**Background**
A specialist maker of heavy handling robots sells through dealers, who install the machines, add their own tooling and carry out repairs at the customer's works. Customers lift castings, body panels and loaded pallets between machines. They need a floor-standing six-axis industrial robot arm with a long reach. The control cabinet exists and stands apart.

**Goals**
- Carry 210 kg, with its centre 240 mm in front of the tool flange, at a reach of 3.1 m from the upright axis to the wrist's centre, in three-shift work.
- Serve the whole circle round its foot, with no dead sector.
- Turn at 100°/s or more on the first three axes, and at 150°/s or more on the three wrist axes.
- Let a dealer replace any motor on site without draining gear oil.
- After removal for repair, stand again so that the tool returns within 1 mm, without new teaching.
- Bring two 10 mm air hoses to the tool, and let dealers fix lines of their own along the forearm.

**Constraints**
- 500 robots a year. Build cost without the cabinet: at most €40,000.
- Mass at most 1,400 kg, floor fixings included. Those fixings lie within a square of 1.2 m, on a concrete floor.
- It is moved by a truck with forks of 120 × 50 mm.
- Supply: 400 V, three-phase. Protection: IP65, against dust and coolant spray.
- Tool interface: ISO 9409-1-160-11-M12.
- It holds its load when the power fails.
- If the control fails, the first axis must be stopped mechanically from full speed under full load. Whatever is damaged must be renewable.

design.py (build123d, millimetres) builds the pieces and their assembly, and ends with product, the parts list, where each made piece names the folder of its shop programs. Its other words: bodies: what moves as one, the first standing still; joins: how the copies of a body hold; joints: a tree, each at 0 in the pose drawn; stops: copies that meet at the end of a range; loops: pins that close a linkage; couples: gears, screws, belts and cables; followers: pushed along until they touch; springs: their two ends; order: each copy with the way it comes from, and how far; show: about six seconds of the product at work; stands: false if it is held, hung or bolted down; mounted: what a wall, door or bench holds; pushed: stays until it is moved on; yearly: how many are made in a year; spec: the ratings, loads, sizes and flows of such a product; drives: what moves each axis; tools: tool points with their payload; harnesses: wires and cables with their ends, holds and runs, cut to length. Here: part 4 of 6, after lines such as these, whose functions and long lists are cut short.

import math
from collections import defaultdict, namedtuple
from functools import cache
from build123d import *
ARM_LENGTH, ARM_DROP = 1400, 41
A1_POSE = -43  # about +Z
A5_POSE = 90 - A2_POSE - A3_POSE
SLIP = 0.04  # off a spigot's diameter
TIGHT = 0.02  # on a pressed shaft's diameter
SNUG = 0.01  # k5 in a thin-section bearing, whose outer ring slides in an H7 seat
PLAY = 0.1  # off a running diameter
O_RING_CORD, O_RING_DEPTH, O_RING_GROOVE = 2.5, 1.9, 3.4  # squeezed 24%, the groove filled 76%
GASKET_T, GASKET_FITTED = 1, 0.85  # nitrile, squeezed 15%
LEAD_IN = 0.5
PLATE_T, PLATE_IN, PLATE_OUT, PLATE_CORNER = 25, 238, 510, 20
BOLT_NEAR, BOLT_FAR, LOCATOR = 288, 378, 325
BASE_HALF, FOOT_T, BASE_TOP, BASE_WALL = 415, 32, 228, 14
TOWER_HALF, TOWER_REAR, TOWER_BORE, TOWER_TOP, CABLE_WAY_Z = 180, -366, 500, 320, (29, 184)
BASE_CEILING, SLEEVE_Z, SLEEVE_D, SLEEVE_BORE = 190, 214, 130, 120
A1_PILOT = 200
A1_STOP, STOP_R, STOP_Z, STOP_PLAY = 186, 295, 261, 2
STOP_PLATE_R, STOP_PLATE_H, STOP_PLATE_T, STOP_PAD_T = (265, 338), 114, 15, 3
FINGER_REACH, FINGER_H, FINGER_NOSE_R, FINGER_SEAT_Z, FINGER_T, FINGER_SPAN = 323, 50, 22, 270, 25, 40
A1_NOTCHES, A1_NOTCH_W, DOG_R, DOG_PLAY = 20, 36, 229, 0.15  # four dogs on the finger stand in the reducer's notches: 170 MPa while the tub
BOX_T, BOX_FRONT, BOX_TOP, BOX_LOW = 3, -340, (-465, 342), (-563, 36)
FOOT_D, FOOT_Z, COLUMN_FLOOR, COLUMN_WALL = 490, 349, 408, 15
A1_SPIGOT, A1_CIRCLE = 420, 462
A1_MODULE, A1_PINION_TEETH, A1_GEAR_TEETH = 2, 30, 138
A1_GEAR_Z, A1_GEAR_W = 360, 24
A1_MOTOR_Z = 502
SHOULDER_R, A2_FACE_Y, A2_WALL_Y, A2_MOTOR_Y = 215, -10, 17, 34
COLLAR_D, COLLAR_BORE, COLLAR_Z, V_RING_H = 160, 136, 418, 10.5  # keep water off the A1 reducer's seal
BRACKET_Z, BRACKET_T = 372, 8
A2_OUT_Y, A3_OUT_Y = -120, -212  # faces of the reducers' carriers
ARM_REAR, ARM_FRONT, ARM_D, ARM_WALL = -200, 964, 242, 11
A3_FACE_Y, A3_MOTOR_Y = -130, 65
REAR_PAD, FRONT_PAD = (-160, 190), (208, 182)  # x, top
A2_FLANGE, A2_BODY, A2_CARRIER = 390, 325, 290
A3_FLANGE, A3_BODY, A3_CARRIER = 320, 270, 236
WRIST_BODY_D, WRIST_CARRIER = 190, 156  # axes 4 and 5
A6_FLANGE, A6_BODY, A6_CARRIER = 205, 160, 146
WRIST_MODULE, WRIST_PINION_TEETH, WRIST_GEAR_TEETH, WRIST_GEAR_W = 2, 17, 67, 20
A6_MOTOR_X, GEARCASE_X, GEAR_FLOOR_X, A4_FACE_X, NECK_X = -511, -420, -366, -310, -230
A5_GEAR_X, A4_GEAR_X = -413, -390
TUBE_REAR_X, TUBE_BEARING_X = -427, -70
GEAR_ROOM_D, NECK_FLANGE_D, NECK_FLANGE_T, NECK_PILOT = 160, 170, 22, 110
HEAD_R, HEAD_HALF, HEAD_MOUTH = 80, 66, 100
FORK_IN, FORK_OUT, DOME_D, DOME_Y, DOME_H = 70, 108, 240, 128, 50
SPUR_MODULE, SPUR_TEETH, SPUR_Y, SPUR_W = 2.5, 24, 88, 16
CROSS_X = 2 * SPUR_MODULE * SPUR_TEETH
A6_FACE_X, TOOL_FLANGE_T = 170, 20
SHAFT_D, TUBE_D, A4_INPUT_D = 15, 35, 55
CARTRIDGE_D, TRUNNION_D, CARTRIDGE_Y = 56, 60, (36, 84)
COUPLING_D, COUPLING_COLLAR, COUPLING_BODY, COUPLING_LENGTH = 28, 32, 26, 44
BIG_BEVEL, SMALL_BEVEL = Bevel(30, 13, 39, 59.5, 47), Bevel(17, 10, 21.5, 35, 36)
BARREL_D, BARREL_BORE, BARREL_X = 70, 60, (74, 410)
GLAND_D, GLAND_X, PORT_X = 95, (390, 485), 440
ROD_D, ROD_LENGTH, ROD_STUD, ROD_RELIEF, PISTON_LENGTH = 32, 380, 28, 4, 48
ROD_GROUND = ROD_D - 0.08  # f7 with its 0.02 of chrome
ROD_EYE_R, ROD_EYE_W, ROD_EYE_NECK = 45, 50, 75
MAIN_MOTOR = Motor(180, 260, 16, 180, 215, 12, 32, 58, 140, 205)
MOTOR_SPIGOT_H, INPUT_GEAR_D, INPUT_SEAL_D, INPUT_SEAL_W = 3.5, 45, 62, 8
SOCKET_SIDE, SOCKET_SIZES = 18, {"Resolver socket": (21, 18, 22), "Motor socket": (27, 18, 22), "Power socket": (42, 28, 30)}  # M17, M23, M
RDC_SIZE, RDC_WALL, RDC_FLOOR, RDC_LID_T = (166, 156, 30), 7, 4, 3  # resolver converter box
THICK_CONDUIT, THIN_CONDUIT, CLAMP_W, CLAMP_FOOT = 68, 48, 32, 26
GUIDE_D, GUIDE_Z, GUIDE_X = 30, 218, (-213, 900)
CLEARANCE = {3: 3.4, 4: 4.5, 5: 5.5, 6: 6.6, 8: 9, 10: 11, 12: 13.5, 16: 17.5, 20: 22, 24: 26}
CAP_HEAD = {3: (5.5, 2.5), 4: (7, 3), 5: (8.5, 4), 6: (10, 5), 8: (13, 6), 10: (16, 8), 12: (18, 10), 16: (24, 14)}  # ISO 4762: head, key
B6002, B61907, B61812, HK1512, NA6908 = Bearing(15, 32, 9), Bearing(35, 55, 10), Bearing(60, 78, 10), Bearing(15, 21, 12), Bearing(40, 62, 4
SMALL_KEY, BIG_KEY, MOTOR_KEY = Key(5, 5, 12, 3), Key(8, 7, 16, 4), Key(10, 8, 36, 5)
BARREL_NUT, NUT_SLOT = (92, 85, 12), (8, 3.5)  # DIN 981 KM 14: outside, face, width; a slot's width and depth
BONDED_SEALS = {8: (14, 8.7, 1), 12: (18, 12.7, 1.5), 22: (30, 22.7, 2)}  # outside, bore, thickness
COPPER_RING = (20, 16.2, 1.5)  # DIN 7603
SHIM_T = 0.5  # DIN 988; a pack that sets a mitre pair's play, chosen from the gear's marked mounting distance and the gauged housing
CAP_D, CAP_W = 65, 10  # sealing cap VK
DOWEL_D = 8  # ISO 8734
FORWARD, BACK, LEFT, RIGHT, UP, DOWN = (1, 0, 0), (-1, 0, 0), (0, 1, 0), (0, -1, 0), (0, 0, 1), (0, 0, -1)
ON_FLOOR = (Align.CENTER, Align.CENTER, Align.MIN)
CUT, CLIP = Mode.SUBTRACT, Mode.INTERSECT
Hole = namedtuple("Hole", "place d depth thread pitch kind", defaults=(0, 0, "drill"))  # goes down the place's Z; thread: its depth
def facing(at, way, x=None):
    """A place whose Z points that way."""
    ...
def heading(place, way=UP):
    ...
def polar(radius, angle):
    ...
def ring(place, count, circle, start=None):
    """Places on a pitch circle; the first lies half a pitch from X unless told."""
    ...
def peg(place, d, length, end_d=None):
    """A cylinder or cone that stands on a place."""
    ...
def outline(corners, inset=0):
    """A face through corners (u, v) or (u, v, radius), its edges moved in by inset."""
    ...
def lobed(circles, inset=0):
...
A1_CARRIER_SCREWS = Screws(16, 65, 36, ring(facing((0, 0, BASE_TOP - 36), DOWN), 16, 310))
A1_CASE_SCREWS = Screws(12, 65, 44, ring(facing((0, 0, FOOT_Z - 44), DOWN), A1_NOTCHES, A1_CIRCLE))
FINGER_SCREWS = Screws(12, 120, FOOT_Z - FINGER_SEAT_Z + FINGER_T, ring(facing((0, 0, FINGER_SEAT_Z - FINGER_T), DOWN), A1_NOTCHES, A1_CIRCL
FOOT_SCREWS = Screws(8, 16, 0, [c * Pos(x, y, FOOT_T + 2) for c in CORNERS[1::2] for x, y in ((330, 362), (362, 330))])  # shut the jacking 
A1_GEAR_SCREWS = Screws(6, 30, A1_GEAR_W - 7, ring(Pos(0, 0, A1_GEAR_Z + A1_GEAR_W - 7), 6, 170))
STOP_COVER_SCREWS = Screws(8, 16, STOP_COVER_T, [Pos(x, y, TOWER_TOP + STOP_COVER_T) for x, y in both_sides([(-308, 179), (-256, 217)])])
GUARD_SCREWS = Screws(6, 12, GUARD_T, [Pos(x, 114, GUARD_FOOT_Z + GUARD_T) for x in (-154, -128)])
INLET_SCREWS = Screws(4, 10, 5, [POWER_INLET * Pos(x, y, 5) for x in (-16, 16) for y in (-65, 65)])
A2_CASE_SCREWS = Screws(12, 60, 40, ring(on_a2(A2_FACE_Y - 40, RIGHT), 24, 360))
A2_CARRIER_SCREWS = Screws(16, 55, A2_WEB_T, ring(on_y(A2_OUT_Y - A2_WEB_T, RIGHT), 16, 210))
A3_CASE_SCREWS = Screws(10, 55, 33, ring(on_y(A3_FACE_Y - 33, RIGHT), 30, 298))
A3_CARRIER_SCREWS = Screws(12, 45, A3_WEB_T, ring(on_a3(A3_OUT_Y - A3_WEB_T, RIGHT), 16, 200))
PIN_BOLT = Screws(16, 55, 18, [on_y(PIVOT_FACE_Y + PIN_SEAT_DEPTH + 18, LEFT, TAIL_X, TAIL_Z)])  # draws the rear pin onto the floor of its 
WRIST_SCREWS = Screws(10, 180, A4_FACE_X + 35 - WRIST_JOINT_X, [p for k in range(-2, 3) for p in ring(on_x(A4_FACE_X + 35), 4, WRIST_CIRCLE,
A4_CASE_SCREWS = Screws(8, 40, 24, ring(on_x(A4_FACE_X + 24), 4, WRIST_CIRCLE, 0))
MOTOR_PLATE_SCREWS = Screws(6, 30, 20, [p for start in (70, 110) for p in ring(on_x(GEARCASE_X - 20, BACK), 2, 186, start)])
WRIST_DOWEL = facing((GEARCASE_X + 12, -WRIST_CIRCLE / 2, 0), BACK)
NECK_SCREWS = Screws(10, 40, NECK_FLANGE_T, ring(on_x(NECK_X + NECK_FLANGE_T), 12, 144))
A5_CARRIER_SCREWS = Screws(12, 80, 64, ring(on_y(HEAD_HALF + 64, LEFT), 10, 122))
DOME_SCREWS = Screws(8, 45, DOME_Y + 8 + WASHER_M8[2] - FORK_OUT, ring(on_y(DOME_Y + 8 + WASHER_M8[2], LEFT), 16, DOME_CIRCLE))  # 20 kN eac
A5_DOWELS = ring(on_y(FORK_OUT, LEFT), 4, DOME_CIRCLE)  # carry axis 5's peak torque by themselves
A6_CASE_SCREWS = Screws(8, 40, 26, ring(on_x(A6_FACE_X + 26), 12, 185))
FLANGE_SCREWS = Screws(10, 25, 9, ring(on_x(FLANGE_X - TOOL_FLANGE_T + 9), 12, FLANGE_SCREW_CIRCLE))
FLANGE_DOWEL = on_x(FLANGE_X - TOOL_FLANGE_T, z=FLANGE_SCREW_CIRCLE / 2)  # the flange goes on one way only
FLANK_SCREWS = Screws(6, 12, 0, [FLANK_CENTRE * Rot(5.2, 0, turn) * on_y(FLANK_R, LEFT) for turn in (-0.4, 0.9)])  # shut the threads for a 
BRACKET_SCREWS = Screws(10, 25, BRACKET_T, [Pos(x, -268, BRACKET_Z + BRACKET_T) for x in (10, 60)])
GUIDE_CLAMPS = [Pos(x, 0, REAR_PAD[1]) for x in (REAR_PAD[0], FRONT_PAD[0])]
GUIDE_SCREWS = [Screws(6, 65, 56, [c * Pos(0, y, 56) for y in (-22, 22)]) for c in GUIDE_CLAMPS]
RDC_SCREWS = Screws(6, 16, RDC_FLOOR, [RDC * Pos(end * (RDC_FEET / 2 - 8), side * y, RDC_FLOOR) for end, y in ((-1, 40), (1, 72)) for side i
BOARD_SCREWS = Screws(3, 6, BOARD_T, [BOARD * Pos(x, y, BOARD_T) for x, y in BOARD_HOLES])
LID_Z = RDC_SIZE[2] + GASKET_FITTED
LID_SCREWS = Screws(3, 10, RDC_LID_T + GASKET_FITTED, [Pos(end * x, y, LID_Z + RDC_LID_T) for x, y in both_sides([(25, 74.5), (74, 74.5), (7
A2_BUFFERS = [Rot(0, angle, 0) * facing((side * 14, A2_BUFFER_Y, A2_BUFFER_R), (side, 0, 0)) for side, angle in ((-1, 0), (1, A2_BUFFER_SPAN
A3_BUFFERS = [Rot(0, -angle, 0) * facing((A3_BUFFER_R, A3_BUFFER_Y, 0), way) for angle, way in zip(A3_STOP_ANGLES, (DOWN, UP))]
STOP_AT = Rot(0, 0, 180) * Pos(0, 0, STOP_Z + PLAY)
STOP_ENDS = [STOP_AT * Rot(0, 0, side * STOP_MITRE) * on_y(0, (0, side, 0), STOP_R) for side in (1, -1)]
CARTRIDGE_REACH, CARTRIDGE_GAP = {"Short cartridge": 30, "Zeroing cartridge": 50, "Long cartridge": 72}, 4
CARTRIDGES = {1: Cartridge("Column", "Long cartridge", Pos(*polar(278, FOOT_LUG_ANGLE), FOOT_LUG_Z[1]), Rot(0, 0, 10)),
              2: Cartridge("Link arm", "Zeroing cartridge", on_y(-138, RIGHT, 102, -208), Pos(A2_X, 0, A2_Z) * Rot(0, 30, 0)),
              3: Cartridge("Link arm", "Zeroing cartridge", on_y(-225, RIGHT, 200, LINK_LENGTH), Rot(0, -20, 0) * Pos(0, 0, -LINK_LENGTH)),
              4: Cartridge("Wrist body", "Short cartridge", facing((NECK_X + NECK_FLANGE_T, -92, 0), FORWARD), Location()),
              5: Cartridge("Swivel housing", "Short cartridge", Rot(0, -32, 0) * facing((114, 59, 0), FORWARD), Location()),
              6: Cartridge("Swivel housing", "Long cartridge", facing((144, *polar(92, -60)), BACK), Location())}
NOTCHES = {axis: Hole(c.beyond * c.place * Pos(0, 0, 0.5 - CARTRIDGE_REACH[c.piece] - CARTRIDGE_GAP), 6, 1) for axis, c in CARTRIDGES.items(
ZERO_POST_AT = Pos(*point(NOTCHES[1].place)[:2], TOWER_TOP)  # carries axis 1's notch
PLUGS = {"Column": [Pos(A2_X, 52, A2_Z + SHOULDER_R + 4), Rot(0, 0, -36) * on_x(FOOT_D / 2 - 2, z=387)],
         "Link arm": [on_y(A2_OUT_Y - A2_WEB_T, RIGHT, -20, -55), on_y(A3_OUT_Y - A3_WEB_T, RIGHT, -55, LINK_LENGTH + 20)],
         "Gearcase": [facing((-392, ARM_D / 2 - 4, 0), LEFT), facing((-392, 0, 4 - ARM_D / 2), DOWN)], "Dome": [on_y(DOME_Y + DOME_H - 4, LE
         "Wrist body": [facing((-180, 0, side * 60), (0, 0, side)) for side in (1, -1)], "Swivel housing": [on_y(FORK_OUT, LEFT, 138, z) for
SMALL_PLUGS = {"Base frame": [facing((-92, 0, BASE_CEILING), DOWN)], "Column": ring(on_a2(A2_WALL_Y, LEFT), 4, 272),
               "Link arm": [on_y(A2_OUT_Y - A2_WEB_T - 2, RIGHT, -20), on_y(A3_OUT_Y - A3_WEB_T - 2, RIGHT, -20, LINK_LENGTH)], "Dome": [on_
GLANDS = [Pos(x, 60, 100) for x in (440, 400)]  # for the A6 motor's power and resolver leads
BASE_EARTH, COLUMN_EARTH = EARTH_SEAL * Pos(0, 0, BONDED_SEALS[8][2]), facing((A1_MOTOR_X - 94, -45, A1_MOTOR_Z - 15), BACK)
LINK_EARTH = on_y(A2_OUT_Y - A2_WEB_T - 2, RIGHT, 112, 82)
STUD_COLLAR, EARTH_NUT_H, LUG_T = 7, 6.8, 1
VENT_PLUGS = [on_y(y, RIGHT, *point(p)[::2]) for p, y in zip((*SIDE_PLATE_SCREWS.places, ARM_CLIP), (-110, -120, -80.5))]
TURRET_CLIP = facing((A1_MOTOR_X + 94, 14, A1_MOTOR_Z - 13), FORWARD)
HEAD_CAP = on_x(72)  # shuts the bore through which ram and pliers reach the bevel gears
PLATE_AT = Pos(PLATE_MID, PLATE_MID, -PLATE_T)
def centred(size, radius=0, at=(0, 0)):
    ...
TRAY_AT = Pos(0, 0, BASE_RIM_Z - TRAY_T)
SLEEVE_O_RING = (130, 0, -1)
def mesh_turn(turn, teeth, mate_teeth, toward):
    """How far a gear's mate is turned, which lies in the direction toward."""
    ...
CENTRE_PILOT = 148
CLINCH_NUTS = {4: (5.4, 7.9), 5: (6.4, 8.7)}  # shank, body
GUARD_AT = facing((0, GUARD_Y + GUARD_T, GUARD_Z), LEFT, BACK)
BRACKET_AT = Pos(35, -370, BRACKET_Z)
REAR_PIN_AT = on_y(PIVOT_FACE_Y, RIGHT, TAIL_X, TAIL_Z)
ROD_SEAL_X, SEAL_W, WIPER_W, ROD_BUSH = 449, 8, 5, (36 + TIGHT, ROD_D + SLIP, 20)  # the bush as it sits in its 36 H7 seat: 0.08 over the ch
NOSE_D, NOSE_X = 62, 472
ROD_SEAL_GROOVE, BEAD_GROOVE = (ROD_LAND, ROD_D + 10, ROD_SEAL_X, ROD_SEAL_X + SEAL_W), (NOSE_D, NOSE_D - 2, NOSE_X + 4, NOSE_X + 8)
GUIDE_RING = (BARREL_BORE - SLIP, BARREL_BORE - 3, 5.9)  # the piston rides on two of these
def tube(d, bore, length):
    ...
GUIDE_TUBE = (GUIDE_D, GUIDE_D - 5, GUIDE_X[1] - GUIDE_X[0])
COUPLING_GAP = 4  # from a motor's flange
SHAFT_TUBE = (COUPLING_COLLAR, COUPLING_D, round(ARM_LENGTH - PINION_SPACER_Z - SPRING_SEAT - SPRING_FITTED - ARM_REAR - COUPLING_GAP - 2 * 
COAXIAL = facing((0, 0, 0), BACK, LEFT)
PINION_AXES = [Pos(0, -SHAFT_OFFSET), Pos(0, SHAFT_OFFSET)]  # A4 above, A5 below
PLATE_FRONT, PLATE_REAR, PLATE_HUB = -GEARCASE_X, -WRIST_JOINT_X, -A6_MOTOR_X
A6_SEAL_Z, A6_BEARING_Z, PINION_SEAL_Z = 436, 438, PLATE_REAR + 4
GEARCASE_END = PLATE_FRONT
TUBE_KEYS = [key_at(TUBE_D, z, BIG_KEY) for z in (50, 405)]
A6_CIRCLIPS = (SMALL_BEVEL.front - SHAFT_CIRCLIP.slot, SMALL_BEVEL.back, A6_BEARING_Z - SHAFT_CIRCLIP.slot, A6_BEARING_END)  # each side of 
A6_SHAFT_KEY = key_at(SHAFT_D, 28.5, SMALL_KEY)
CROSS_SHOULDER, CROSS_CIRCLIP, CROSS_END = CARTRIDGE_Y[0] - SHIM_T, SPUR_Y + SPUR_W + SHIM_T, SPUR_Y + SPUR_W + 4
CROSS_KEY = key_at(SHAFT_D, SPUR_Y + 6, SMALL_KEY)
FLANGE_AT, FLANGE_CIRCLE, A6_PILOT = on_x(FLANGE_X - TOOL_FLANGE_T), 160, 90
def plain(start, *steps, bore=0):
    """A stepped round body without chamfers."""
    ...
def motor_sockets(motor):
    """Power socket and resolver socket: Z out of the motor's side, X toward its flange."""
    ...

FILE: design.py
def make_motor_socket(piece):
    d, high, reach = SOCKET_SIZES[piece]
    back = d / 2 + 1.5
    with BuildPart() as socket:
        add(plain(-6, (16, 0), (d - 1, high + 4)))
        add(softened(peg(on_x(-back, z=high), d, reach + back), 8, Axis.X, 0))
    return socket.part


# Cycloidal reducers: case with its pin ring, carrier on the main bearings, and input. Discs and teeth are not drawn.
A1_AT, A2_AT, A3_AT = Pos(0, 0, BASE_TOP), on_a2(A2_FACE_Y, RIGHT), on_y(A3_FACE_Y, RIGHT)
A2_OUT_AT, A3_OUT_AT = on_y(A2_FACE_Y, RIGHT), on_a3(A3_FACE_Y, RIGHT)
A4_AT, A5_AT, A6_AT = on_x(A4_FACE_X), on_y(HEAD_HALF, LEFT), on_x(A6_FACE_X)
A1_HIGH, A1_INPUT_D = FOOT_Z - BASE_TOP, 188
Reducer = namedtuple("Reducer", "case carrier bore race")  # case and carrier: a start and steps; race: diameter, start and end of the main bearings
REDUCERS = {1: Reducer((9, (436, 42), (FOOT_D, A1_HIGH), (A1_SPIGOT - SLIP, A1_HIGH + 6)), (-6, (A1_PILOT - SLIP, 0), (380, 104)), A1_INPUT_D, (404, 30, 90)),
            2: Reducer((-8, (A2_BODY - SLIP, 0), (A2_FLANGE, 40), (A2_BODY, 98)), (-4, (A2_CARRIER - SLIP, A2_FACE_Y - A2_OUT_Y)), INPUT_GEAR_D, (306, 12, 82)),
            3: Reducer((-6, (A3_BODY - SLIP, 0), (A3_FLANGE, 33), (A3_BODY, 70)), (-2, (A3_CARRIER - SLIP, A3_FACE_Y - A3_OUT_Y)), INPUT_GEAR_D, (252, 10, 58)),
            4: Reducer((-34, (WRIST_BODY_D - SLIP, 0), (ARM_D, 35), (196, 68)), (-32, (WRIST_CARRIER, 70), (NECK_FLANGE_D, NECK_X - A4_FACE_X), (NECK_PILOT - SLIP, NECK_X - A4_FACE_X + 4)), 62, (172, -20, 56)),
            5: Reducer((6, (WRIST_BODY_D - SLIP, FORK_OUT - HEAD_HALF), (DOME_D, DOME_Y - HEAD_HALF), (WRIST_BODY_D - SLIP, 72)), (-4, (HEAD_MOUTH - SLIP, 0), (WRIST_CARRIER, 76)), 44, (172, 16, 62)),
            6: Reducer((-12, (A6_BODY - SLIP, 0), (A6_FLANGE, 26), (168, 44)), (-10, (A6_CARRIER, 50), (A6_PILOT - SLIP, 54)), 24, (153, -2, 36))}
CASE_HOLES = {1: seen_from(A1_AT, through(A1_CASE_SCREWS) + through(FINGER_SCREWS, FINGER_T)), 2: seen_from(A2_AT, through(A2_CASE_SCREWS)), 3: seen_from(A3_AT, through(A3_CASE_SCREWS)),
              4: seen_from(A4_AT, [*through(WRIST_SCREWS, depth=36), *sunk(A4_CASE_SCREWS, 11), *through(A4_CASE_SCREWS), NOTCHES[4]]),
              5: seen_from(A5_AT, through(DOME_SCREWS) + dowel_holes(A5_DOWELS, 13, True)), 6: seen_from(A6_AT, [*through(A6_CASE_SCREWS), Hole(CARTRIDGES[6].place, 8, 56)])}
CARRIER_HOLES = {1: seen_from(A1_AT, tapped(A1_CARRIER_SCREWS)), 2: seen_from(A2_OUT_AT, tapped(A2_CARRIER_SCREWS)), 3: seen_from(A3_OUT_AT, tapped(A3_CARRIER_SCREWS)),
                 4: seen_from(A4_AT, tapped(NECK_SCREWS)), 5: seen_from(A5_AT, sunk(A5_CARRIER_SCREWS, 12) + through(A5_CARRIER_SCREWS)), 6: seen_from(A6_AT, tapped(FLANGE_SCREWS) + dowel_holes([FLANGE_DOWEL], 14))}
O_RINGS = {1: [(428, A1_HIGH, 1)], 2: [(332, 0, -1)], 3: [(275, 0, -1)], 4: [(196, 0, -1)],  # bore, the case's face and the way that it looks
           5: [(196, FORK_OUT - HEAD_HALF, -1), (196, DOME_Y - HEAD_HALF, 1)], 6: [(165, 0, -1)]}
CARRIER_O_RINGS = {1: (275, 0, -1), 2: (175, A2_FACE_Y - A2_OUT_Y, 1), 3: (165, A3_FACE_Y - A3_OUT_Y, 1), 4: (118, NECK_X - A4_FACE_X, 1), 5: (142, 0, -1), 6: (98, 50, 1)}
A1_MOTOR_O_RING = (175, -MOTOR_SPIGOT_H, 1)
A1_INPUT_HOLES = seen_from(A1_AT, tapped(A1_GEAR_SCREWS))


def make_reducer_case(axis):
    reducer = REDUCERS[axis]
    race, z0, z1 = reducer.race
    bore = max(d for d, _ in reducer.carrier[1:] if d < race - 6) + 1
    with BuildPart() as case:
        add(plain(*reducer.case))
        add(plain(-50, (bore, z0 - PLAY / 2), (race + PLAY, z1 + PLAY / 2), (bore, 150)), mode=CUT)
        if axis == 1:  # notches for the column's screws, and the unit's own screw heads between them
            add([p * upright(outline(oblong(-13, 30, -A1_NOTCH_W / 2, A1_NOTCH_W / 2, 10)), 42, A1_HIGH - A1_CASE_SCREWS.grip) for p in PolarLocations(A1_CIRCLE / 2, A1_NOTCHES, 180 / A1_NOTCHES).locations], mode=CUT)
            add([peg(p, 22, 14) for p in ring(Pos(0, 0, 28), A1_NOTCHES, A1_CIRCLE, 0)[3:-2]])
        if axis == 5:  # the bridge that carries the input's outer end
            add(Rot(0, 0, 30) * across(outline([(-87, 71), (-79, 71), (-79, 77), (79, 77), (79, 71), (87, 71), (87, 83), (-87, 83)]), -9, 9))
            add(peg(Pos(0, 0, 70), 12 + PLAY, 20), mode=CUT)
        add(milled([o_ring_groove(*seal) for seal in O_RINGS[axis]]), mode=CUT)
        add(drilled(CASE_HOLES[axis]), mode=CUT)
    return case.part


def input_collar(axis, play=0):
    reducer = REDUCERS[axis]
    return plain(reducer.race[1] - play / 2, (reducer.bore + 10 + play, reducer.race[1] + 20 + play / 2), bore=reducer.bore - 2)


def make_reducer_carrier(axis):
    with BuildPart() as carrier:
        reducer = REDUCERS[axis]
        add([plain(*reducer.carrier), plain(reducer.race[1], reducer.race[::2])])
        add([peg(Pos(0, 0, -50), reducer.bore + PLAY, 200), input_collar(axis, PLAY)], mode=CUT)
        add(drilled(CARRIER_HOLES[axis]) + milled([o_ring_groove(*CARRIER_O_RINGS[axis])]), mode=CUT)
    return carrier.part


def make_reducer_input(axis):
    d = REDUCERS[axis].bore
    with BuildPart() as shaft:
        if axis == 1:
            add(plain(8, (d, A1_GEAR_Z - BASE_TOP), (CENTRE_PILOT - SLIP, A1_GEAR_Z - BASE_TOP + 10), bore=SLEEVE_D + 4))
            add(drilled(A1_INPUT_HOLES), mode=CUT)
        elif axis in (2, 3):  # the input gear sits on the motor's shaft
            start = COUPLING_GAP + (A2_FACE_Y - A2_MOTOR_Y if axis == 2 else A3_FACE_Y - A3_MOTOR_Y)
            add(plain(start, (d, 74)))
            add([peg(Pos(0, 0, start), MAIN_MOTOR.shaft, 56), keyway(MAIN_MOTOR.shaft, MOTOR_KEY, start, start + 52)], mode=CUT)
        elif axis == 4:
            seat = A4_GEAR_X - A4_FACE_X
            add([plain(seat, (A4_INPUT_D + TIGHT, seat + WRIST_GEAR_W), (d, 70), bore=42), key_at(A4_INPUT_D, seat + WRIST_GEAR_W / 2, BIG_KEY) * key_solid(BIG_KEY)])
        elif axis == 5:
            add(plain(BIG_BEVEL.front - HEAD_HALF, (TUBE_D + TIGHT, BIG_BEVEL.back + SHIM_T - HEAD_HALF), (d, 44), (12, 83)))
            add(Pos(0, 0, -HEAD_HALF) * TUBE_KEYS[0] * key_solid(BIG_KEY), mode=CUT)
        else:
            front, back = (CROSS_X - A6_FACE_X + z for z in (SMALL_BEVEL.front, SMALL_BEVEL.back))
            add([plain(front, (SHAFT_D + TIGHT, back), (d, 44)), key_at(SHAFT_D, (front + back) / 2, SMALL_KEY) * key_solid(SMALL_KEY)])
        add(input_collar(axis))
    return shaft.part


def hexagon(flats, z0, z1):
    return upright(outline([polar(flats / math.sqrt(3), 60 * k) for k in range(6)]), z0, z1)


def make_cap_screw(size, length):
    head, key = CAP_HEAD[size]
    with BuildPart() as screw:
        add(turned(Round([(size - 1, -length), (size, 0.5 - length), (size, 0), (head, 0), (head, 0.9 * size), (head - 0.2 * size, size)])))
        add(hexagon(key, 0.45 * size, size), mode=CUT)
    return screw.part


def fitting(start, *steps, flats, nut):
    """A round body with a hexagon between the heights nut."""
    with BuildPart() as piece:
        add([plain(start, *steps), hexagon(flats, *nut)])
    return piece.part


def make_hold_down_bolt():
    return fitting(-HOLD_DOWN.length, (24, 0), flats=36, nut=(0, 15))


def make_nut(size, flats, high):
    with BuildPart() as nut:
        add(hexagon(flats, 0, high))
        Cylinder(size / 2, 2 * high, mode=CUT)
    return nut.part


def make_dowel(length):
    return turned(Round(stepped(0, (DOWEL_D + SNUG, length), edge=0.8)))


def make_lock_nut():
    with BuildPart() as nut:
        add([make_nut(10, 16, 8.4), plain(8.4, (15, 11.4), bore=10)])
    return nut.part


def make_barrel_nut():
    (d, face, width), (slot, deep) = BARREL_NUT, NUT_SLOT
    with BuildPart() as nut:
        add(turned(Round([(face, 0), (d, 2), (d, width - LEAD_IN), (d - 2 * LEAD_IN, width)], bored(0, (BARREL_D, width), edge=0))))
        with PolarLocations(d / 2, 4, 45):
            Box(2 * deep, slot, width, align=ON_FLOOR, mode=CUT)
    return nut.part


def make_clinch_nut(size):
    shank, body = CLINCH_NUTS[size]
    return plain(-0.9, (shank, 0), (body, 2), bore=size)


def make_circlip(clip, side):
    """As it sits on the groove's floor; side is 1 on a shaft and -1 in a bore."""
    floor = clip.groove / 2
    with BuildPart() as circlip:
        with BuildSketch():
            for centre, edge, window in ((0.2 * side * clip.width, 0.8 * clip.width, oblong(-30, 30, -30, 30)), (0, clip.lug, centred((clip.gap + 4 * clip.hole, 30), at=(0, -15)))):
                rounds = [Wire.make_circle(floor), Pos(0, centre) * Wire.make_circle(floor + side * edge)][::side]
                add(Face(rounds[1], rounds[:1]) & outline(window))
            Rectangle(clip.gap, 30, align=(Align.CENTER, Align.MAX), mode=CUT)
            eye = clip.gap / 2 + clip.hole
            with Locations([(x, -math.sqrt((floor + side * (clip.lug - clip.hole)) ** 2 - eye ** 2)) for x in (-eye, eye)]):
                Circle(clip.hole / 2, mode=CUT)
        extrude(amount=clip.thickness)
    return circlip.part


def socketed(start, *steps, key, depth=7):
    with BuildPart() as piece:
        add(plain(start, *steps))
        add(hexagon(key, steps[-1][1] - depth, steps[-1][1]), mode=CUT)
    return piece.part


def make_bearing_ring(bearing, outer):
    pitch = (bearing.bore + bearing.outside) / 2
    balls = (bearing.outside - bearing.bore) / 5
    low, high, play = bearing.width / 4, 3 * bearing.width / 4, PLAY / 4
    if outer:
        return turned(Round(stepped(0, (bearing.outside, bearing.width), edge=0.3), bored(0, (pitch + balls, low - play), (pitch + 2 * balls + 2 * play, high + play), (pitch + balls, bearing.width), edge=0)))
    return turned(Round(stepped(0, (pitch - balls, low), (pitch + 2 * balls, high), (pitch - balls, bearing.width), edge=0), bored(0, (bearing.bore, bearing.width), edge=0.3)))


NEEDLE_BEARING_BORE = 15  # shaft diameter, inside the needles
NEEDLE_BEARING_OD = 21  # outside diameter, once pressed in
NEEDLE_BEARING_L = 12  # width
NEEDLE_BEARING_NEEDLE = 2  # needle diameter
NEEDLE_BEARING_N = 20  # needles
NEEDLE_BEARING_WALL = 1.0  # cup wall


def make_needle_bearing_cup():
    with BuildPart() as cup:
        Cylinder(NEEDLE_BEARING_OD / 2, NEEDLE_BEARING_L)
        fillet(cup.edges().filter_by(GeomType.CIRCLE), 0.8 * NEEDLE_BEARING_WALL)  # drawn and rolled over
        Cylinder(NEEDLE_BEARING_OD / 2 - NEEDLE_BEARING_WALL, NEEDLE_BEARING_L - 2 * NEEDLE_BEARING_WALL, mode=Mode.SUBTRACT)
        Cylinder(NEEDLE_BEARING_BORE / 2 + 0.2 * NEEDLE_BEARING_NEEDLE, NEEDLE_BEARING_L, mode=Mode.SUBTRACT)  # the lips keep the cage in
    return Pos(0, 0, NEEDLE_BEARING_L / 2) * cup.part


def make_needle_bearing_needles():
    middle, room = (NEEDLE_BEARING_BORE + NEEDLE_BEARING_NEEDLE) / 2, NEEDLE_BEARING_L - 2 * NEEDLE_BEARING_WALL
    with BuildPart() as needles:
        Cylinder(middle + 0.25 * NEEDLE_BEARING_NEEDLE, room - 0.2)  # the cage
        Cylinder(middle - 0.2 * NEEDLE_BEARING_NEEDLE, room, mode=Mode.SUBTRACT)
        with PolarLocations(middle, NEEDLE_BEARING_N):
            Cylinder(NEEDLE_BEARING_NEEDLE / 2 - 0.01, room - 0.4 * NEEDLE_BEARING_NEEDLE - 0.6)
    return Pos(0, 0, NEEDLE_BEARING_L / 2) * needles.part


def make_o_ring(bore):
    with BuildPart() as cord:
        Torus((bore + O_RING_CORD) / 2, O_RING_CORD / 2)
    return cord.part


def make_lip_seal(shaft, outside, width):
    return turned(Round([(outside, 0), (outside, width)], [(shaft + 2, 0), (shaft, width - 2), (shaft, width - 1), (shaft + 3, width - 1), (shaft + 4, 3), (outside - 3, 3), (outside - 3, width)]))


def make_v_ring():
    """As stretched onto the sleeve from its free bore of 117; its lip is drawn 0.3 into the face that it runs on."""
    r = SLEEVE_D / 2
    return spun([(r, 2.6), (r + 6.4, -0.3), (r + 7, 0.8), (r + 2.5, 3.4), (r + 7, 4), (r + 5, V_RING_H), (r, V_RING_H)])


def make_sealing_cap():
    return turned(Round(stepped(-CAP_W, (CAP_D + 0.3, 0)), bored(-CAP_W, (CAP_D - 5, -2.5), (0, 0), edge=0)))


def make_u_cup(inner, outer, width):
    """As moulded: each lip stands 0.4 over the face that it seals on."""
    a, b = inner / 2, outer / 2
    return spun([(a, 0), (b, 0), (b, 3), (b + 0.4, width - 1), (b - 0.2, width), (b - 1.6, width), ((a + b) / 2, 3.5),
                 (a + 1.6, width), (a + 0.2, width), (a - 0.4, width - 1), (a, 3)])


def make_wiper():
    return turned(Round([(ROD_D + 10, 0), (ROD_D + 10, WIPER_W)], [(ROD_D + 3, 0), (ROD_D - 0.4, WIPER_W), (ROD_D + 1.5, WIPER_W), (ROD_D + 6, 2), (ROD_D + 8, WIPER_W)]))


def make_guide_ring():
    with BuildPart() as band:
        add(tube(*GUIDE_RING))
        Box(BARREL_BORE, 2, 20, align=(Align.MIN, Align.CENTER, Align.CENTER), mode=CUT)
    return band.part


def make_buffer(d, high):
    with BuildPart() as buffer:
        add([softened(peg(Location(), d, high), 5, Axis.Z, -1), plain(-12, (10, 0))])
    return buffer.part


def make_cartridge(piece):
    reach = CARTRIDGE_REACH[piece]
    return fitting(-reach, (3, 4 - reach), (6, -8), (8, 0), (14, 14), (17, 26), flats=16, nut=(0, 6))


def make_accumulator():
    with BuildPart() as shell:
        add(spun([(0, -19), (11, -19), (11, 0), (17, 0), (17, 22), (63, 26, 48), (63, 96), (64.5, 98), (64.5, 104), (63, 106), (63, 182, 46), (0, 182)]))
        add([hexagon(41, 0, 14), softened(peg(Pos(0, 0, 170), 72, 18), 3, Axis.Z, -1), hexagon(30, 188, 204)])
    return shell.part


def make_gauge():
    with BuildPart() as gauge:
        add(fitting(-13.5, (12, 12), (63, 34), (67, 40), flats=19, nut=(0, 12)))
        add(peg(Pos(0, 0, 38), 58, 2), mode=CUT)
    return gauge.part


# The folds hold 330 of wall. They span 29 with the link arm upright and 253 with it laid forward.
BELLOWS_X, BELLOWS_CRESTS, BELLOWS_ROOT, BELLOWS_CUFF, BELLOWS_WALL = (NOSE_X, BALANCER_LENGTH - ROD_EYE_NECK), (104, 104, 104, 104, 104, 92, 76), 48, 12, 1.5
BELLOWS_VENT_D, BELLOWS_VENT_R = 6, 42  # underneath, in both flanks of the large folds: a full stroke's 0.73 L passes at 4 m/s


def make_bellows():
    start, end, wall = GLAND_X[1] + 2, BELLOWS_X[1] - BELLOWS_CUFF, BELLOWS_WALL
    pitch, cuffs = (end - start) / len(BELLOWS_CRESTS), (NOSE_D + 2 * wall, ROD_GROUND + 2 * wall)
    _, bead, z0, z1 = BEAD_GROOVE
    outside = [(cuffs[0], NOSE_X), (cuffs[0], start)]
    inside = bored(NOSE_X, (NOSE_D, z0), (bead, z1), (NOSE_D, start + wall), edge=0)
    for k, crest in enumerate(BELLOWS_CRESTS, 1):
        top, foot, root = start + (k - 0.5) * pitch, start + k * pitch, BELLOWS_ROOT if k < len(BELLOWS_CRESTS) else cuffs[1]
        outside += [(crest, top - wall), (crest, top + wall), (root, foot)]
        inside += [(crest - 2 * wall, top), (root - 2 * wall, foot - wall), (root - 2 * wall, foot + wall)]
    with BuildPart() as bellows:
        add(turned(Round([*outside, (cuffs[1], BELLOWS_X[1])], [*inside, (ROD_GROUND, BELLOWS_X[1])])))
        add(peg(Pos(-BELLOWS_VENT_R, 0, start), BELLOWS_VENT_D, BELLOWS_CRESTS.count(max(BELLOWS_CRESTS)) * pitch), mode=CUT)
        for d, z in zip(cuffs, (NOSE_X + 2, end + 3)):  # a band clamp with its lock on each cuff
            add([Pos(0, 0, z) * tube(d + 1.6, d - 1, 8), upright(outline(oblong(d / 2, d / 2 + 5, -5, 5)), z, z + 8)])
    return bellows.part


def make_conduit_clamp(d, foot=CLAMP_FOOT):
    """A hinged ring on a foot; the key reaches its screw through the ring's crown."""
    high, rim = d / 2 + foot, d / 2 + foot / 2
    with BuildPart() as clamp:
        with BuildSketch(Plane.YZ):
            with Locations((0, high)):
                Circle(rim)
                RectangleRounded(2 * rim + d / 5, d / 3, 2)  # hinge and latch
            Rectangle(max(0.6 * d + 4, 24), high, align=(Align.CENTER, Align.MIN))
            with Locations((0, high)):
                Circle(d / 2, mode=CUT)
        extrude(amount=CLAMP_W / 2 if foot == CLAMP_FOOT else 12, both=True)
        add([peg(Pos(0, 0, 12), 17, 2 * high), peg(Location(), CLEARANCE[10], 12)], mode=CUT)
    return clamp.part


def make_tube_clamp():
    with BuildPart() as clamp:
        add(upright(outline(oblong(-15, 15, -31, 31, 6)), 0, GUIDE_SCREWS[0].grip))
        add([peg(on_x(-20, z=GUIDE_Z - REAR_PAD[1]), GUIDE_D, 40), *drilled(seen_from(GUIDE_CLAMPS[0], through(GUIDE_SCREWS[0])))], mode=CUT)
    return clamp.part


def make_tube_plug():
    head, deep, sleeve = 4, 13, GUIDE_TUBE[1] - 2.4
    with BuildPart() as plug:
        add([softened(peg(Location(), GUIDE_D, head), 1.6, Axis.Z, -1), peg(Pos(0, 0, -deep), sleeve, deep)])
        add([peg(Pos(0, 0, -deep * k / 4.6), GUIDE_TUBE[1] + 0.08, 0.9) for k in range(1, 5)])
        add(peg(Pos(0, 0, -deep), sleeve - 3.2, deep), mode=CUT)
    return plug.part


def make_gland(cable):
    with BuildPart() as gland:
        add([fitting(-7, (20, 24), flats=24, nut=(0, 5.8)), hexagon(24, 11, 20)])
        add(peg(Pos(0, 0, -7), cable, 31), mode=CUT)
    return gland.part


def make_set_gland():
    with BuildPart() as gland:
        add([fitting(-12, (50, 36), flats=55, nut=(0, 8)), hexagon(55, 16, 32)])
        add(peg(Pos(0, 0, -12), CLIP_D, 48), mode=CUT)
    return gland.part


def make_board_socket():
    with BuildPart() as socket:
        Box(SOCKET_BLOCK, 13, SOCKET_BLOCK, align=(Align.CENTER, Align.CENTER, Align.MAX))
        Cylinder(6, SOCKET_LENGTH, align=ON_FLOOR)
    return socket.part


def make_grommet():
    hole = GROMMET_HOLE
    return turned(Round([(hole, -BOX_T - 3), (hole + 3, -BOX_T), *stepped(-BOX_T, (hole, 0), (72, 5), (54, 10), (38, 15), edge=1)], bored(-BOX_T - 3, (hole - 8, 2), (46, 7), (30, 12), (0, 15), edge=0)))


def make_power_inlet():
    with BuildPart() as inlet:
        add([upright(outline(centred(size, 3)), z0, z1) for size, z0, z1 in (((45, 142), 0, 5), ((43, 120), 5, 28), ((34, 110), -16, 40))])
        add(drilled(seen_from(POWER_INLET, through(INLET_SCREWS))), mode=CUT)
    return inlet.part


def make_power_hood():
    with BuildPart() as hood:
        add(softened(upright(outline(centred((58, 126), 8)), 28, 104), 7, Axis.Z, -1))
        add(facing((0, -63, 72), RIGHT) * fitting(0, (42, 41), flats=46, nut=(12, 30)))
        add([peg(on_x(-34, z=38) * Pos(0, y), 8, 68) for y in (-36, 36)])  # pegs for the locking levers
        for side in (1, -1):
            lever = lengthwise(lobed([(side * 36, 38, 9), (side * 74, 22, 7)]), -33, 33)
            add(lever - upright(outline(centred((61, 144))), 0, 60))
        add(upright(outline(centred((34, 110), 3)), 28, 42), mode=CUT)
    return hood.part

# ================================================================ where each copy stands, in the order of assembly
PLACES, BODIES, JOINS = defaultdict(list), defaultdict(list), []
ORANGE, BLACK = "#ec7c26 paint", "black paint"


def put(piece, body, place):
    PLACES[piece].append(place)
    BODIES[body].append(f"{piece}-{len(PLACES[piece])}")
    return BODIES[body][-1]


def way_in(place, moves):
    """Moves in a place's own directions, from the place outward."""
    moves = [Vector(heading(place, m)) * Vector(m).length for m in moves]
    return {"path": [list(m) for m in moves]} if len(moves) > 1 else {"from": list(moves[0].normalized()), "travel": moves[0].length}


def fit(piece, body, places, *moves, to=None, by="press"):
    """Steps that put copies of a piece, joined to another copy if told."""
    steps = {}
    for place in places if isinstance(places, list) else [places]:
        name = put(piece, body, place)
        steps.setdefault(tuple(round(v, 4) for v in heading(place, moves[0])), {"put": [], **way_in(place, moves)})["put"].append(name)
        if to:
            JOINS.append([name, to, by])
    return list(steps.values())


def unit(parts, *moves, to=None):
    """One step for the parts (piece, body, place) of a bought unit; the first is pressed into another copy if told."""
    names = [put(*part) for part in parts]
    if to:
        JOINS.append([names[0], to, "press"])
    return [{"put": names, **way_in(parts[0][2], moves)}]


def group(name, steps, place, *moves, **more):
    return [{"group": name, "steps": steps}, {"put": ["@" + name], **way_in(place, moves), **more}]


def up(travel):
    return 0, 0, travel


def screw(body, frame, screws, *moves):
    return fit(f"Screw M{screws.size}x{screws.length}", body, [frame * p for p in screws.places], *(moves or [up(screws.length + 2)]))


def from_side(piece, body, places, lift, travel):
    """A ring of copies, each brought in toward the ring's axis and then lowered."""
    centre = Pos(sum((p.position for p in places), Vector()) / len(places))
    return [s for p in places for s in fit(piece, body, p, up(lift), tuple((p.inverse() * centre).position.normalized() * -travel))]


def screw_from_side(body, frame, screws, travel=70):
    return from_side(f"Screw M{screws.size}x{screws.length}", body, [frame * p for p in screws.places], screws.length + 2, travel)


def o_rings(body, place, *seals):
    return [s for d, z, way in seals for s in fit(f"O-ring {d}", body, place * Pos(0, 0, z - way * O_RING_DEPTH / 2), up(way * 60))]


def reducer_seals(axis, case, carrier):
    """case, carrier: the body and the place."""
    return o_rings(*case, *O_RINGS[axis]) + o_rings(*carrier, CARRIER_O_RINGS[axis])


def gasket(piece, body, place, travel):
    return fit(piece, body, place * Pos(0, 0, (GASKET_FITTED - GASKET_T) / 2), up(travel))


def circlip(body, shaft, place, z, *moves):
    return fit("Shaft circlip", body, place * Pos(0, 0, z + PLAY / 2), *moves, to=shaft, by="snap")


def ported(piece, size, places):
    """Fittings of the counterbalance, each on its bonded seal."""
    return fit(f"Bonded seal M{size}", "cylinder", places, up(10)) + fit(piece, "cylinder", [p * Pos(0, 0, BONDED_SEALS[size][2]) for p in places], up(30))


def clinched(screws, sheet):
    return fit(f"Clinch nut M{screws.size}", "base", [BASE * p * facing((0, 0, -screws.grip - BOX_T), DOWN) for p in screws.places], up(10), to=sheet)


def earth_point(body, place):
    """A stud in a casting, and the nut over the lead's lug."""
    return fit("Earth stud", body, place, up(22)) + fit("Earth nut", body, place * Pos(0, 0, STUD_COLLAR + LUG_T), up(18))


def bearing(name, place, travel, shaft, housing):
    """shaft, housing: the body, and the copy that the ring is pressed to."""
    steps = unit([(f"{name} inner ring", shaft[0], place), (f"{name} outer ring", housing[0], place)], up(travel))
    JOINS.extend([ring_copy, seat[1], "press"] for ring_copy, seat in zip(steps[0]["put"], (shaft, housing)) if seat[1])
    return steps


SOCKETS = defaultdict(list)  # axis: the mouths of its motor's power and resolver sockets, X out of them


def motor(axis, body, place, size, turns, rotor_turn=0):
    """A motor with its two sockets, each turned so far from pointing at the flange."""
    name = "Main" if size is MAIN_MOTOR else "Wrist"
    steps = unit([(f"{name} motor", body, place), (f"{name} rotor", f"A{axis} rotor", place * Rot(0, 0, rotor_turn)), (f"{name} brake", body, place), (f"{name} resolver", body, place)], up(300))
    for piece, seat, turn in zip(("Power socket" if size is MAIN_MOTOR else "Motor socket", "Resolver socket"), motor_sockets(size), turns):
        at, (_, high, reach) = place * seat * Rot(0, 0, turn), SOCKET_SIZES[piece]
        steps += fit(piece, body, at, up(20))
        SOCKETS[axis].append((steps[-1]["put"][0], at * Pos(reach, 0, high)))
    return steps


CLAMPS = {}  # name: its copy and the ring's centre, X along the conduit
CLIP_D, SMALL_CLIP_D, CLIP_FOOT = 34, 21, 24
CLAMP_KINDS = {"Thick clamp": THICK_HIGH, "Thin clamp": THIN_HIGH, "Harness clip": CLIP_D / 2 + CLIP_FOOT, "Small clip": SMALL_CLIP_D / 2 + CLIP_FOOT}


def clamp(name, piece, body, frame, place, *moves, reach=None, plate_t=0, length=25):
    """The screw comes in by the clamp's own way, or straight from as far as reach; behind a plate it has a lock nut."""
    steps = fit(piece, body, frame * place, *(moves or [up(60)]))
    CLAMPS[name] = (steps[0]["put"][0], frame * place * Pos(0, 0, CLAMP_KINDS[piece]))
    steps += screw(body, frame, clamp_screws(place, length=length + 5 * math.ceil(plate_t / 5)), *([up(reach)] if reach else [up(2 * CLAMP_KINDS[piece] + 4 + 2 * plate_t), *moves[1:]]))
    return steps + (fit("Lock nut", body, frame * place * facing((0, 0, -plate_t), DOWN), up(16)) if plate_t else [])


def fittings(piece, body, frame):
    """The oil plugs and zeroing cartridges of a casting."""
    plugs, small = ([frame * p for p in places.get(piece, [])] for places in (PLUGS, SMALL_PLUGS))
    if piece in ("Column", "Wrist body"):  # its bosses are as cast, so the plugs seal in the thread
        steps = fit("Taper plug M16", body, plugs, up(25))
    else:
        steps = fit("Copper ring", body, plugs, up(10)) + fit("Oil plug", body, [p * Pos(0, 0, COPPER_RING[2]) for p in plugs], up(25))
    steps += fit("Taper plug M8", body, small, up(14))
    return steps + [s for c in CARTRIDGES.values() if c.host == piece for s in fit(c.piece, body, frame * c.place, up(CARTRIDGE_REACH[c.piece] + 4))]


def cross_shaft(number, body, host, place):
    """A bevel shaft in its bearings and sleeve, and then its spur gear. Shims move from one end of the shaft to the other, so their sum stays."""
    shaft, sleeve = (body, f"Cross shaft-{number}"), (host, f"Bearing sleeve-{number}")
    return [*group(body, [
        *fit("Bearing sleeve", host, place, up(80), to="Swivel housing-1" if host == "swivel" else "Wrist body-1"),
        *bearing("6002", place * Pos(0, 0, CARTRIDGE_Y[0]), -40, shaft, sleeve),
        *group(body + " with shim", [*fit("Cross shaft", body, place, up(-100)), *fit("Shim 15", body, place * Pos(0, 0, CROSS_SHOULDER), up(80))], place, up(-100)),  # a tube backs the inner ring
        *bearing("6002", place * Pos(0, 0, CARTRIDGE_Y[1] - B6002.width), 40, shaft, sleeve),
        *fit("Key 5x5", body, place * CROSS_KEY, up(30), to=shaft[1])], place, up(110)),
        *fit("Spur gear", body, place * Pos(0, 0, SPUR_Y), up(30)),
        *fit("Shim 15", body, place * Pos(0, 0, SPUR_Y + SPUR_W), up(10)),
        *circlip(*shaft, place, CROSS_CIRCLIP, up(10))]


def connecting_shaft(number, body, pinion):
    shaft, end = f"Connecting shaft-{number}", ARM_LENGTH - ARM_REAR - COUPLING_GAP
    start = end - 2 * COUPLING_BODY - SHAFT_TUBE[2]
    return group(shaft.lower(), [
        *fit("Connecting shaft", body, pinion * Pos(0, 0, start + COUPLING_BODY), up(50)),
        *fit("Coupling", body, [pinion * Pos(0, 0, start), pinion * Pos(0, 0, end) * Rot(180, 0, 0)], up(-30), to=shaft, by="glue")], pinion, up(80))


ANCHOR_PLACES = [BASE * c * Pos(x, y) for c in CORNERS for x, y in ANCHORS]
A1_PINION_TURN = mesh_turn(-A1_POSE, A1_GEAR_TEETH, A1_PINION_TEETH, 180) - 180
PINION_TURNS = [mesh_turn(0, WRIST_GEAR_TEETH, WRIST_PINION_TEETH, toward) for toward in (-90, 90)]
CROSS_TURN = 180 + A5_POSE
AXIAL = WRIST * COAXIAL
PINIONS = [AXIAL * a * Rot(0, 0, turn) for a, turn in zip(PINION_AXES, PINION_TURNS)]
A5_INPUT_TURN, A6_INPUT_TURN = Rot(0, 0, 180 / BIG_BEVEL.teeth), Rot(0, 0, -90 - CROSS_TURN)
IDLER = SWIVEL * on_y(-SPUR_Y, RIGHT, CROSS_X / 2) * Rot(0, 0, mesh_turn(CROSS_TURN, SPUR_TEETH, SPUR_TEETH, 0))
CYLINDER = BALANCER * on_x(0)
REAR_EYE, FRONT_EYE = BALANCER * on_y(0, RIGHT), BALANCER * on_y(0, RIGHT, BALANCER_LENGTH)
ROD_X = BALANCER_LENGTH - ROD_EYE_NECK - ROD_LENGTH
PISTON_X = ROD_X - PISTON_LENGTH

BASE_STEPS = [
    *fit("Floor plate", "base", [BASE * c * PLATE_AT for c in CORNERS], up(100)),
    *(s for pin, k in (("Locating pin", 1), ("Sword pin", 3)) for s in fit(pin, "base", BASE * CORNERS[k] * Pos(LOCATOR, LOCATOR) * Rot(0, 0, 45), up(30), to=f"Floor plate-{k + 1}")),
    *group("turret", [  # built upside down, so that the driver reaches both rings of screws
        *fit("Column", "column", COLUMN, up(100)),
        *fit("Sleeve seal", "column", COLUMN * facing((0, 0, COLUMN_FLOOR - 4), DOWN), up(80), to="Column-1"),
        *group("A1 reducer", [
            *unit([("A1 reducer carrier", "base", BASE * A1_AT), ("A1 reducer case", "column", COLUMN * A1_AT), ("A1 reducer input", "A1 input", BASE * A1_AT)], up(100)),
            *reducer_seals(1, ("column", COLUMN * A1_AT), ("base", BASE * A1_AT)),
            *fit("Centre gear", "A1 input", BASE * Pos(0, 0, A1_GEAR_Z), up(80)),
            *screw("A1 input", BASE, A1_GEAR_SCREWS)], BASE, up(-100)),
        *screw("column", COLUMN, A1_CASE_SCREWS),
        *fit("Stop finger", "column", COLUMN, up(-60)),
        *screw("column", COLUMN, FINGER_SCREWS),
        *group("base frame", [
            *fit("Base frame", "base", BASE, up(100)),
            *group("trailing stop", [
                *fit("Stop tube", "stop", BASE * STOP_AT * Pos(STOP_R, 0), up(60)),
                *fit("Stop plate", "stop", [BASE * p for p in STOP_ENDS], up(30), to="Stop tube-1", by="weld"),
                *(s for k, p in enumerate(STOP_ENDS, 1) for s in fit("Stop pad", "stop", BASE * p * Pos(0, 0, STOP_PLATE_T), up(20), to=f"Stop plate-{k}", by="glue"))], BASE, up(140)),
            *fit("Stop cover", "base", BASE * Pos(0, 0, TOWER_TOP), up(40)),
            *screw("base", BASE, STOP_COVER_SCREWS),
            *fit("Zero post", "base", BASE * ZERO_POST_AT, up(30), to="Base frame-1"),
            *group("sleeve", [*fit("Cable sleeve", "base", BASE * Pos(0, 0, SLEEVE_Z), up(100)), *o_rings("base", BASE * Pos(0, 0, SLEEVE_Z), SLEEVE_O_RING)], BASE, up(100)),
            *screw("base", BASE, SLEEVE_SCREWS)], BASE, up(-240)),
        *screw("base", BASE, A1_CARRIER_SCREWS, up(260)),
        *fit("Cable tray", "base", BASE * TRAY_AT, up(-40)),
        *screw("base", BASE, TRAY_SCREWS)], BASE, up(100)),
    *from_side("Hold-down washer", "base", [BASE * p * Pos(0, 0, -4) for p in HOLD_DOWN.places], 30, 200),
    *from_side("Hold-down bolt", "base", [BASE * p for p in HOLD_DOWN.places], 80, 200),
    *screw_from_side("base", BASE, FOOT_SCREWS, 200),
    # The plates, bolted to the robot, are the template for drilling the floor; only what stands above it is drawn
    *fit("Anchor rod", "base", [p * Pos(0, 0, 75 - PLATE_T) for p in ANCHOR_PLACES], up(40)),
    *from_side("Anchor washer", "base", ANCHOR_PLACES, 60, 100),
    *from_side("Anchor nut", "base", [p * Pos(0, 0, 3) for p in ANCHOR_PLACES], 60, 100)]

COLUMN_STEPS = [
    *fittings("Base frame", "base", BASE), *fittings("Column", "column", COLUMN),
    *fit("V-ring", "base", COLUMN * Pos(0, 0, COLLAR_Z), up(360), to="Cable sleeve-1"),
    *earth_point("column", COLUMN * COLUMN_EARTH),
    *group("resolver converter", [
        *fit("Converter box", "column", COLUMN * RDC, up(50)),
        *group("board", [
            *fit("Converter board", "column", COLUMN * RDC * BOARD, up(40)),
            *fit("Board socket", "column", [COLUMN * RDC * p for p in BOARD_SOCKETS], (20, 0, 0), to="Converter board-1", by="solder")], COLUMN * RDC, (-SOCKET_LENGTH - 1, 0, 0), up(40)),
        *fit("Socket nut", "column", [COLUMN * RDC * p * Pos(0, 0, RDC_WALL) for p in BOARD_SOCKETS], up(20)),
        *screw("column", COLUMN * RDC, BOARD_SCREWS, up(40)),
        *gasket("Lid gasket", "column", COLUMN * RDC * Pos(0, 0, RDC_SIZE[2]), 20),
        *fit("Converter lid", "column", COLUMN * RDC * Pos(0, 0, LID_Z), up(20)),
        *screw("column", COLUMN * RDC, LID_SCREWS)], COLUMN, (0, 8, 0), (58, 0, 0), up(22), (-30, 102, 0), up(260)),
    *screw("column", COLUMN, RDC_SCREWS, up(120), (0, -280, 0)),
    *clamp("exit", "Thin clamp", "column", COLUMN, EXIT_CLAMP, up(20), (-100, 0, 0), up(220)),
    *clamp("turret", "Harness clip", "column", COLUMN, TURRET_CLIP, up(24), (330, 0, 0)),
    *clamp("well", "Thick clamp", "column", COLUMN, WELL_CLAMP, up(20), (160, 0, 0)),
    *fit("Cable guard", "column", COLUMN * GUARD_AT, (0, 4, 0), up(-8), (0, 10, 0), up(-60), (0, 260, 0)),
    *screw("column", COLUMN, GUARD_SCREWS),
    *o_rings("column", COLUMN * A1_MOTOR, A1_MOTOR_O_RING),
    *group("A1 motor", [
        *motor(1, "column", COLUMN * A1_MOTOR, MAIN_MOTOR, (-50, 80), A1_PINION_TURN),
        *fit("A1 pinion", "A1 rotor", COLUMN * A1_MOTOR * Pos(0, 0, A1_GEAR_Z - A1_MOTOR_Z) * Rot(0, 0, A1_PINION_TURN), up(-70), to="Main rotor-1")], COLUMN, up(400)),  # shrunk on at 160 C, so no force goes through the motor's bearings
    *screw("column", COLUMN, motor_screws(A1_MOTOR, MAIN_MOTOR)),
    *fit("Input seal", "column", COLUMN * A2_SEAL_AT, up(40), to="Column-1"),
    *group("A2 reducer", [
        *unit([("A2 reducer case", "column", COLUMN * A2_AT), ("A2 reducer carrier", "link arm", LINK * A2_OUT_AT), ("A2 reducer input", "A2 rotor", COLUMN * A2_AT * Rot(0, 0, 180))], up(100)),
        *reducer_seals(2, ("column", COLUMN * A2_AT), ("link arm", LINK * A2_OUT_AT))], COLUMN * A2_AT, up(300)),
    *screw("column", COLUMN, A2_CASE_SCREWS),
    *group("A2 motor", motor(2, "column", COLUMN * A2_MOTOR, MAIN_MOTOR, (-70, -60)), COLUMN * A2_MOTOR, up(300)),
    *screw("column", COLUMN, motor_screws(A2_MOTOR, MAIN_MOTOR)),
    *fit("Rear pin", "column", COLUMN * REAR_PIN_AT, up(90), to="Column-1"),
    *screw("column", COLUMN, PIN_BOLT, up(300)),
    *fit("Sealing cap", "column", COLUMN * PIN_BOLT.places[0] * Pos(0, 0, 164), up(80), to="Column-1"),
    *fit("Conduit bracket", "column", COLUMN * BRACKET_AT, up(5), (0, -60, 0)),
    *screw("column", COLUMN, BRACKET_SCREWS), *screw("column", COLUMN, FLANK_SCREWS),
    *clamp("inner", "Thin clamp", "column", COLUMN, INNER_CLAMP, plate_t=BRACKET_T), *clamp("outer", "Thick clamp", "column", COLUMN, OUTER_CLAMP, plate_t=BRACKET_T),
    *fit("Clamp plate", "column", COLUMN * CLAMP_PLATE_AT, up(40)),
    *clamp("left", "Thick clamp", "column", COLUMN, LEFT_CLAMP, length=35), *clamp("tail", "Thick clamp", "column", COLUMN, TAIL_CLAMP)]

LINK_STEPS = [
    *fit("Link arm", "link arm", LINK, (0, -250, 0)),
    *screw("link arm", LINK, A2_CARRIER_SCREWS),
    *fit("Buffer", "link arm", [LINK * p for p in A2_BUFFERS], up(30)),
    *fittings("Link arm", "link arm", LINK), *earth_point("link arm", LINK * LINK_EARTH),
    *clamp("foot", "Thin clamp", "link arm", LINK, FOOT_CLAMP, up(1), (-140, 0, 0), up(160), reach=160),
    *clamp("head", "Thin clamp", "link arm", LINK, HEAD_CLAMP, up(1), (160, 0, 0), up(160), reach=160),
    *clamp("low", "Thick clamp", "link arm", LINK, LINK_CLAMPS[0]), *clamp("high", "Thick clamp", "link arm", LINK, LINK_CLAMPS[1])]

FOREARM_STEPS = [
    *group("forearm", [
        *fit("Forearm", "forearm", ARM, up(100)),
        *fit("Taper plug M10", "forearm", [ARM * p for p in VENT_PLUGS], up(14)),
        *(s for gland, p in zip(("Power gland", "Resolver gland"), GLANDS) for s in fit(gland, "forearm", ARM * p, up(14))),
        *fit("Input seal", "forearm", ARM * A3_SEAL_AT, up(40), to="Forearm-1"),
        *group("A3 reducer", [
            *unit([("A3 reducer case", "forearm", ARM * A3_AT), ("A3 reducer carrier", "link arm", LINK * A3_OUT_AT), ("A3 reducer input", "A3 rotor", ARM * A3_AT * Rot(0, 0, 180))], up(100)),
            *reducer_seals(3, ("forearm", ARM * A3_AT), ("link arm", LINK * A3_OUT_AT))], ARM * A3_AT, up(240)),
        *screw("forearm", ARM, A3_CASE_SCREWS),
        *group("A3 motor", motor(3, "forearm", ARM * A3_MOTOR, MAIN_MOTOR, (-90, -90)), ARM * A3_MOTOR, up(120)),
        *screw("forearm", ARM, motor_screws(A3_MOTOR, MAIN_MOTOR)),
        *fit("Buffer", "forearm", [ARM * p for p in A3_BUFFERS], up(20))], ARM, (0, 120, 0)),
    *screw("link arm", LINK, A3_CARRIER_SCREWS)]

WRIST_STEPS = [
    *fit("Wrist body", "wrist", WRIST, up(100)),
    *bearing("61907", AXIAL * Pos(0, 0, BIG_BEVEL.back + SHIM_T), 190, ("A5 tube", "A5 tube-1"), ("wrist", None)),
    *fit("Tube circlip", "wrist", AXIAL * Pos(0, 0, PLAY / 2 - TUBE_BEARING_X), up(180), to="Wrist body-1", by="snap"),
    *group("A5 tube", [
        *fit("A5 tube", "A5 tube", AXIAL, up(50)),
        *unit([(part, "A5 tube", AXIAL * Pos(0, 0, BIG_BEVEL.front + 1)) for part in ("Needle cup", "Needles")], up(-30), to="A5 tube-1")], AXIAL, up(210)),  # a ram through the head backs the inner ring
    *fit("Shim 35", "A5 tube", AXIAL * Pos(0, 0, BIG_BEVEL.back), up(-160)),
    *fit("Key 8x7", "A5 tube", AXIAL * TUBE_KEYS[0], up(BIG_KEY.sunk + 0.2), (-160, 0, 0), to="A5 tube-1"),
    *fit("A5 bevel gear", "A5 tube", AXIAL, up(-45), (130, 0, 0), to="A5 tube-1"),
    *fit("A6 shaft", "A6 rotor", AXIAL, up(420)),
    *circlip("A6 rotor", "A6 shaft-1", AXIAL, A6_CIRCLIPS[1], up(-130)),
    *fit("Key 5x5", "A6 rotor", AXIAL * A6_SHAFT_KEY, up(8), (-120, 0, 0), to="A6 shaft-1"),
    *fit("A6 bevel gear", "A6 rotor", AXIAL, up(-130), to="A6 shaft-1"),
    *circlip("A6 rotor", "A6 shaft-1", AXIAL, A6_CIRCLIPS[0], up(-130)),
    *fit("Sealing cap", "wrist", WRIST * HEAD_CAP, up(30), to="Wrist body-1"),
    *group("A4 reducer", [
        *unit([("A4 reducer case", "forearm", WRIST * A4_AT), ("A4 reducer carrier", "wrist", WRIST * A4_AT), ("A4 reducer input", "A4 input", WRIST * A4_AT * Rot(0, 0, -90))], up(100)),
        *reducer_seals(4, ("forearm", WRIST * A4_AT), ("wrist", WRIST * A4_AT))], WRIST * A4_AT, up(-270)),
    *screw_from_side("wrist", WRIST, NECK_SCREWS),
    *fit("Gearcase", "forearm", AXIAL, up(190)),
    *screw("forearm", WRIST, A4_CASE_SCREWS),
    *fit("Dowel 8x40", "forearm", WRIST * WRIST_DOWEL, up(20), to="Gearcase-1"),
    *(s for axis, p in zip((4, 5), PINIONS) for s in bearing("6002", p * Pos(0, 0, -GEAR_FLOOR_X - B6002.width), 80, (f"A{axis} rotor", f"A{axis} pinion-1"), ("forearm", "Gearcase-1"))),
    *fit("A4 gear", "A4 input", AXIAL * Pos(0, 0, -A4_GEAR_X - WRIST_GEAR_W), up(110), to="A4 reducer input-1"),
    *(s for axis, p in zip((4, 5), PINIONS) for s in fit(f"A{axis} pinion", f"A{axis} rotor", p, up(80))),
    *fit("Key 8x7", "A5 tube", AXIAL * TUBE_KEYS[1], up(10), (80, 0, 0), to="A5 tube-1"),
    *fit("A5 gear", "A5 tube", AXIAL * Pos(0, 0, -A5_GEAR_X - WRIST_GEAR_W), up(90), to="A5 tube-1"),
    *(s for axis, p in zip((4, 5), PINIONS) for s in bearing("6002", p * Pos(0, 0, PLATE_FRONT), 60, (f"A{axis} rotor", f"A{axis} pinion-1"), ("forearm", None))),
    *bearing("61907", AXIAL * Pos(0, 0, -TUBE_REAR_X - B61907.width), 60, ("A5 tube", "A5 tube-1"), ("forearm", None)),
    *fit("Gearcase seal", "forearm", AXIAL * Pos(0, 0, GEARCASE_END - O_RING_DEPTH / 2), up(80)),
    *fit("Motor plate", "forearm", AXIAL, up(80)),
    *screw("forearm", WRIST, MOTOR_PLATE_SCREWS),
    *fit("Shaft seal", "forearm", [p * facing((0, 0, z), DOWN) for p, z in zip((*PINIONS, AXIAL), (PINION_SEAL_Z, PINION_SEAL_Z, A6_SEAL_Z))], up(-90), to="Motor plate-1"),  # over a sleeve that covers teeth and grooves
    *circlip("A6 rotor", "A6 shaft-1", AXIAL, A6_CIRCLIPS[2], up(80)),
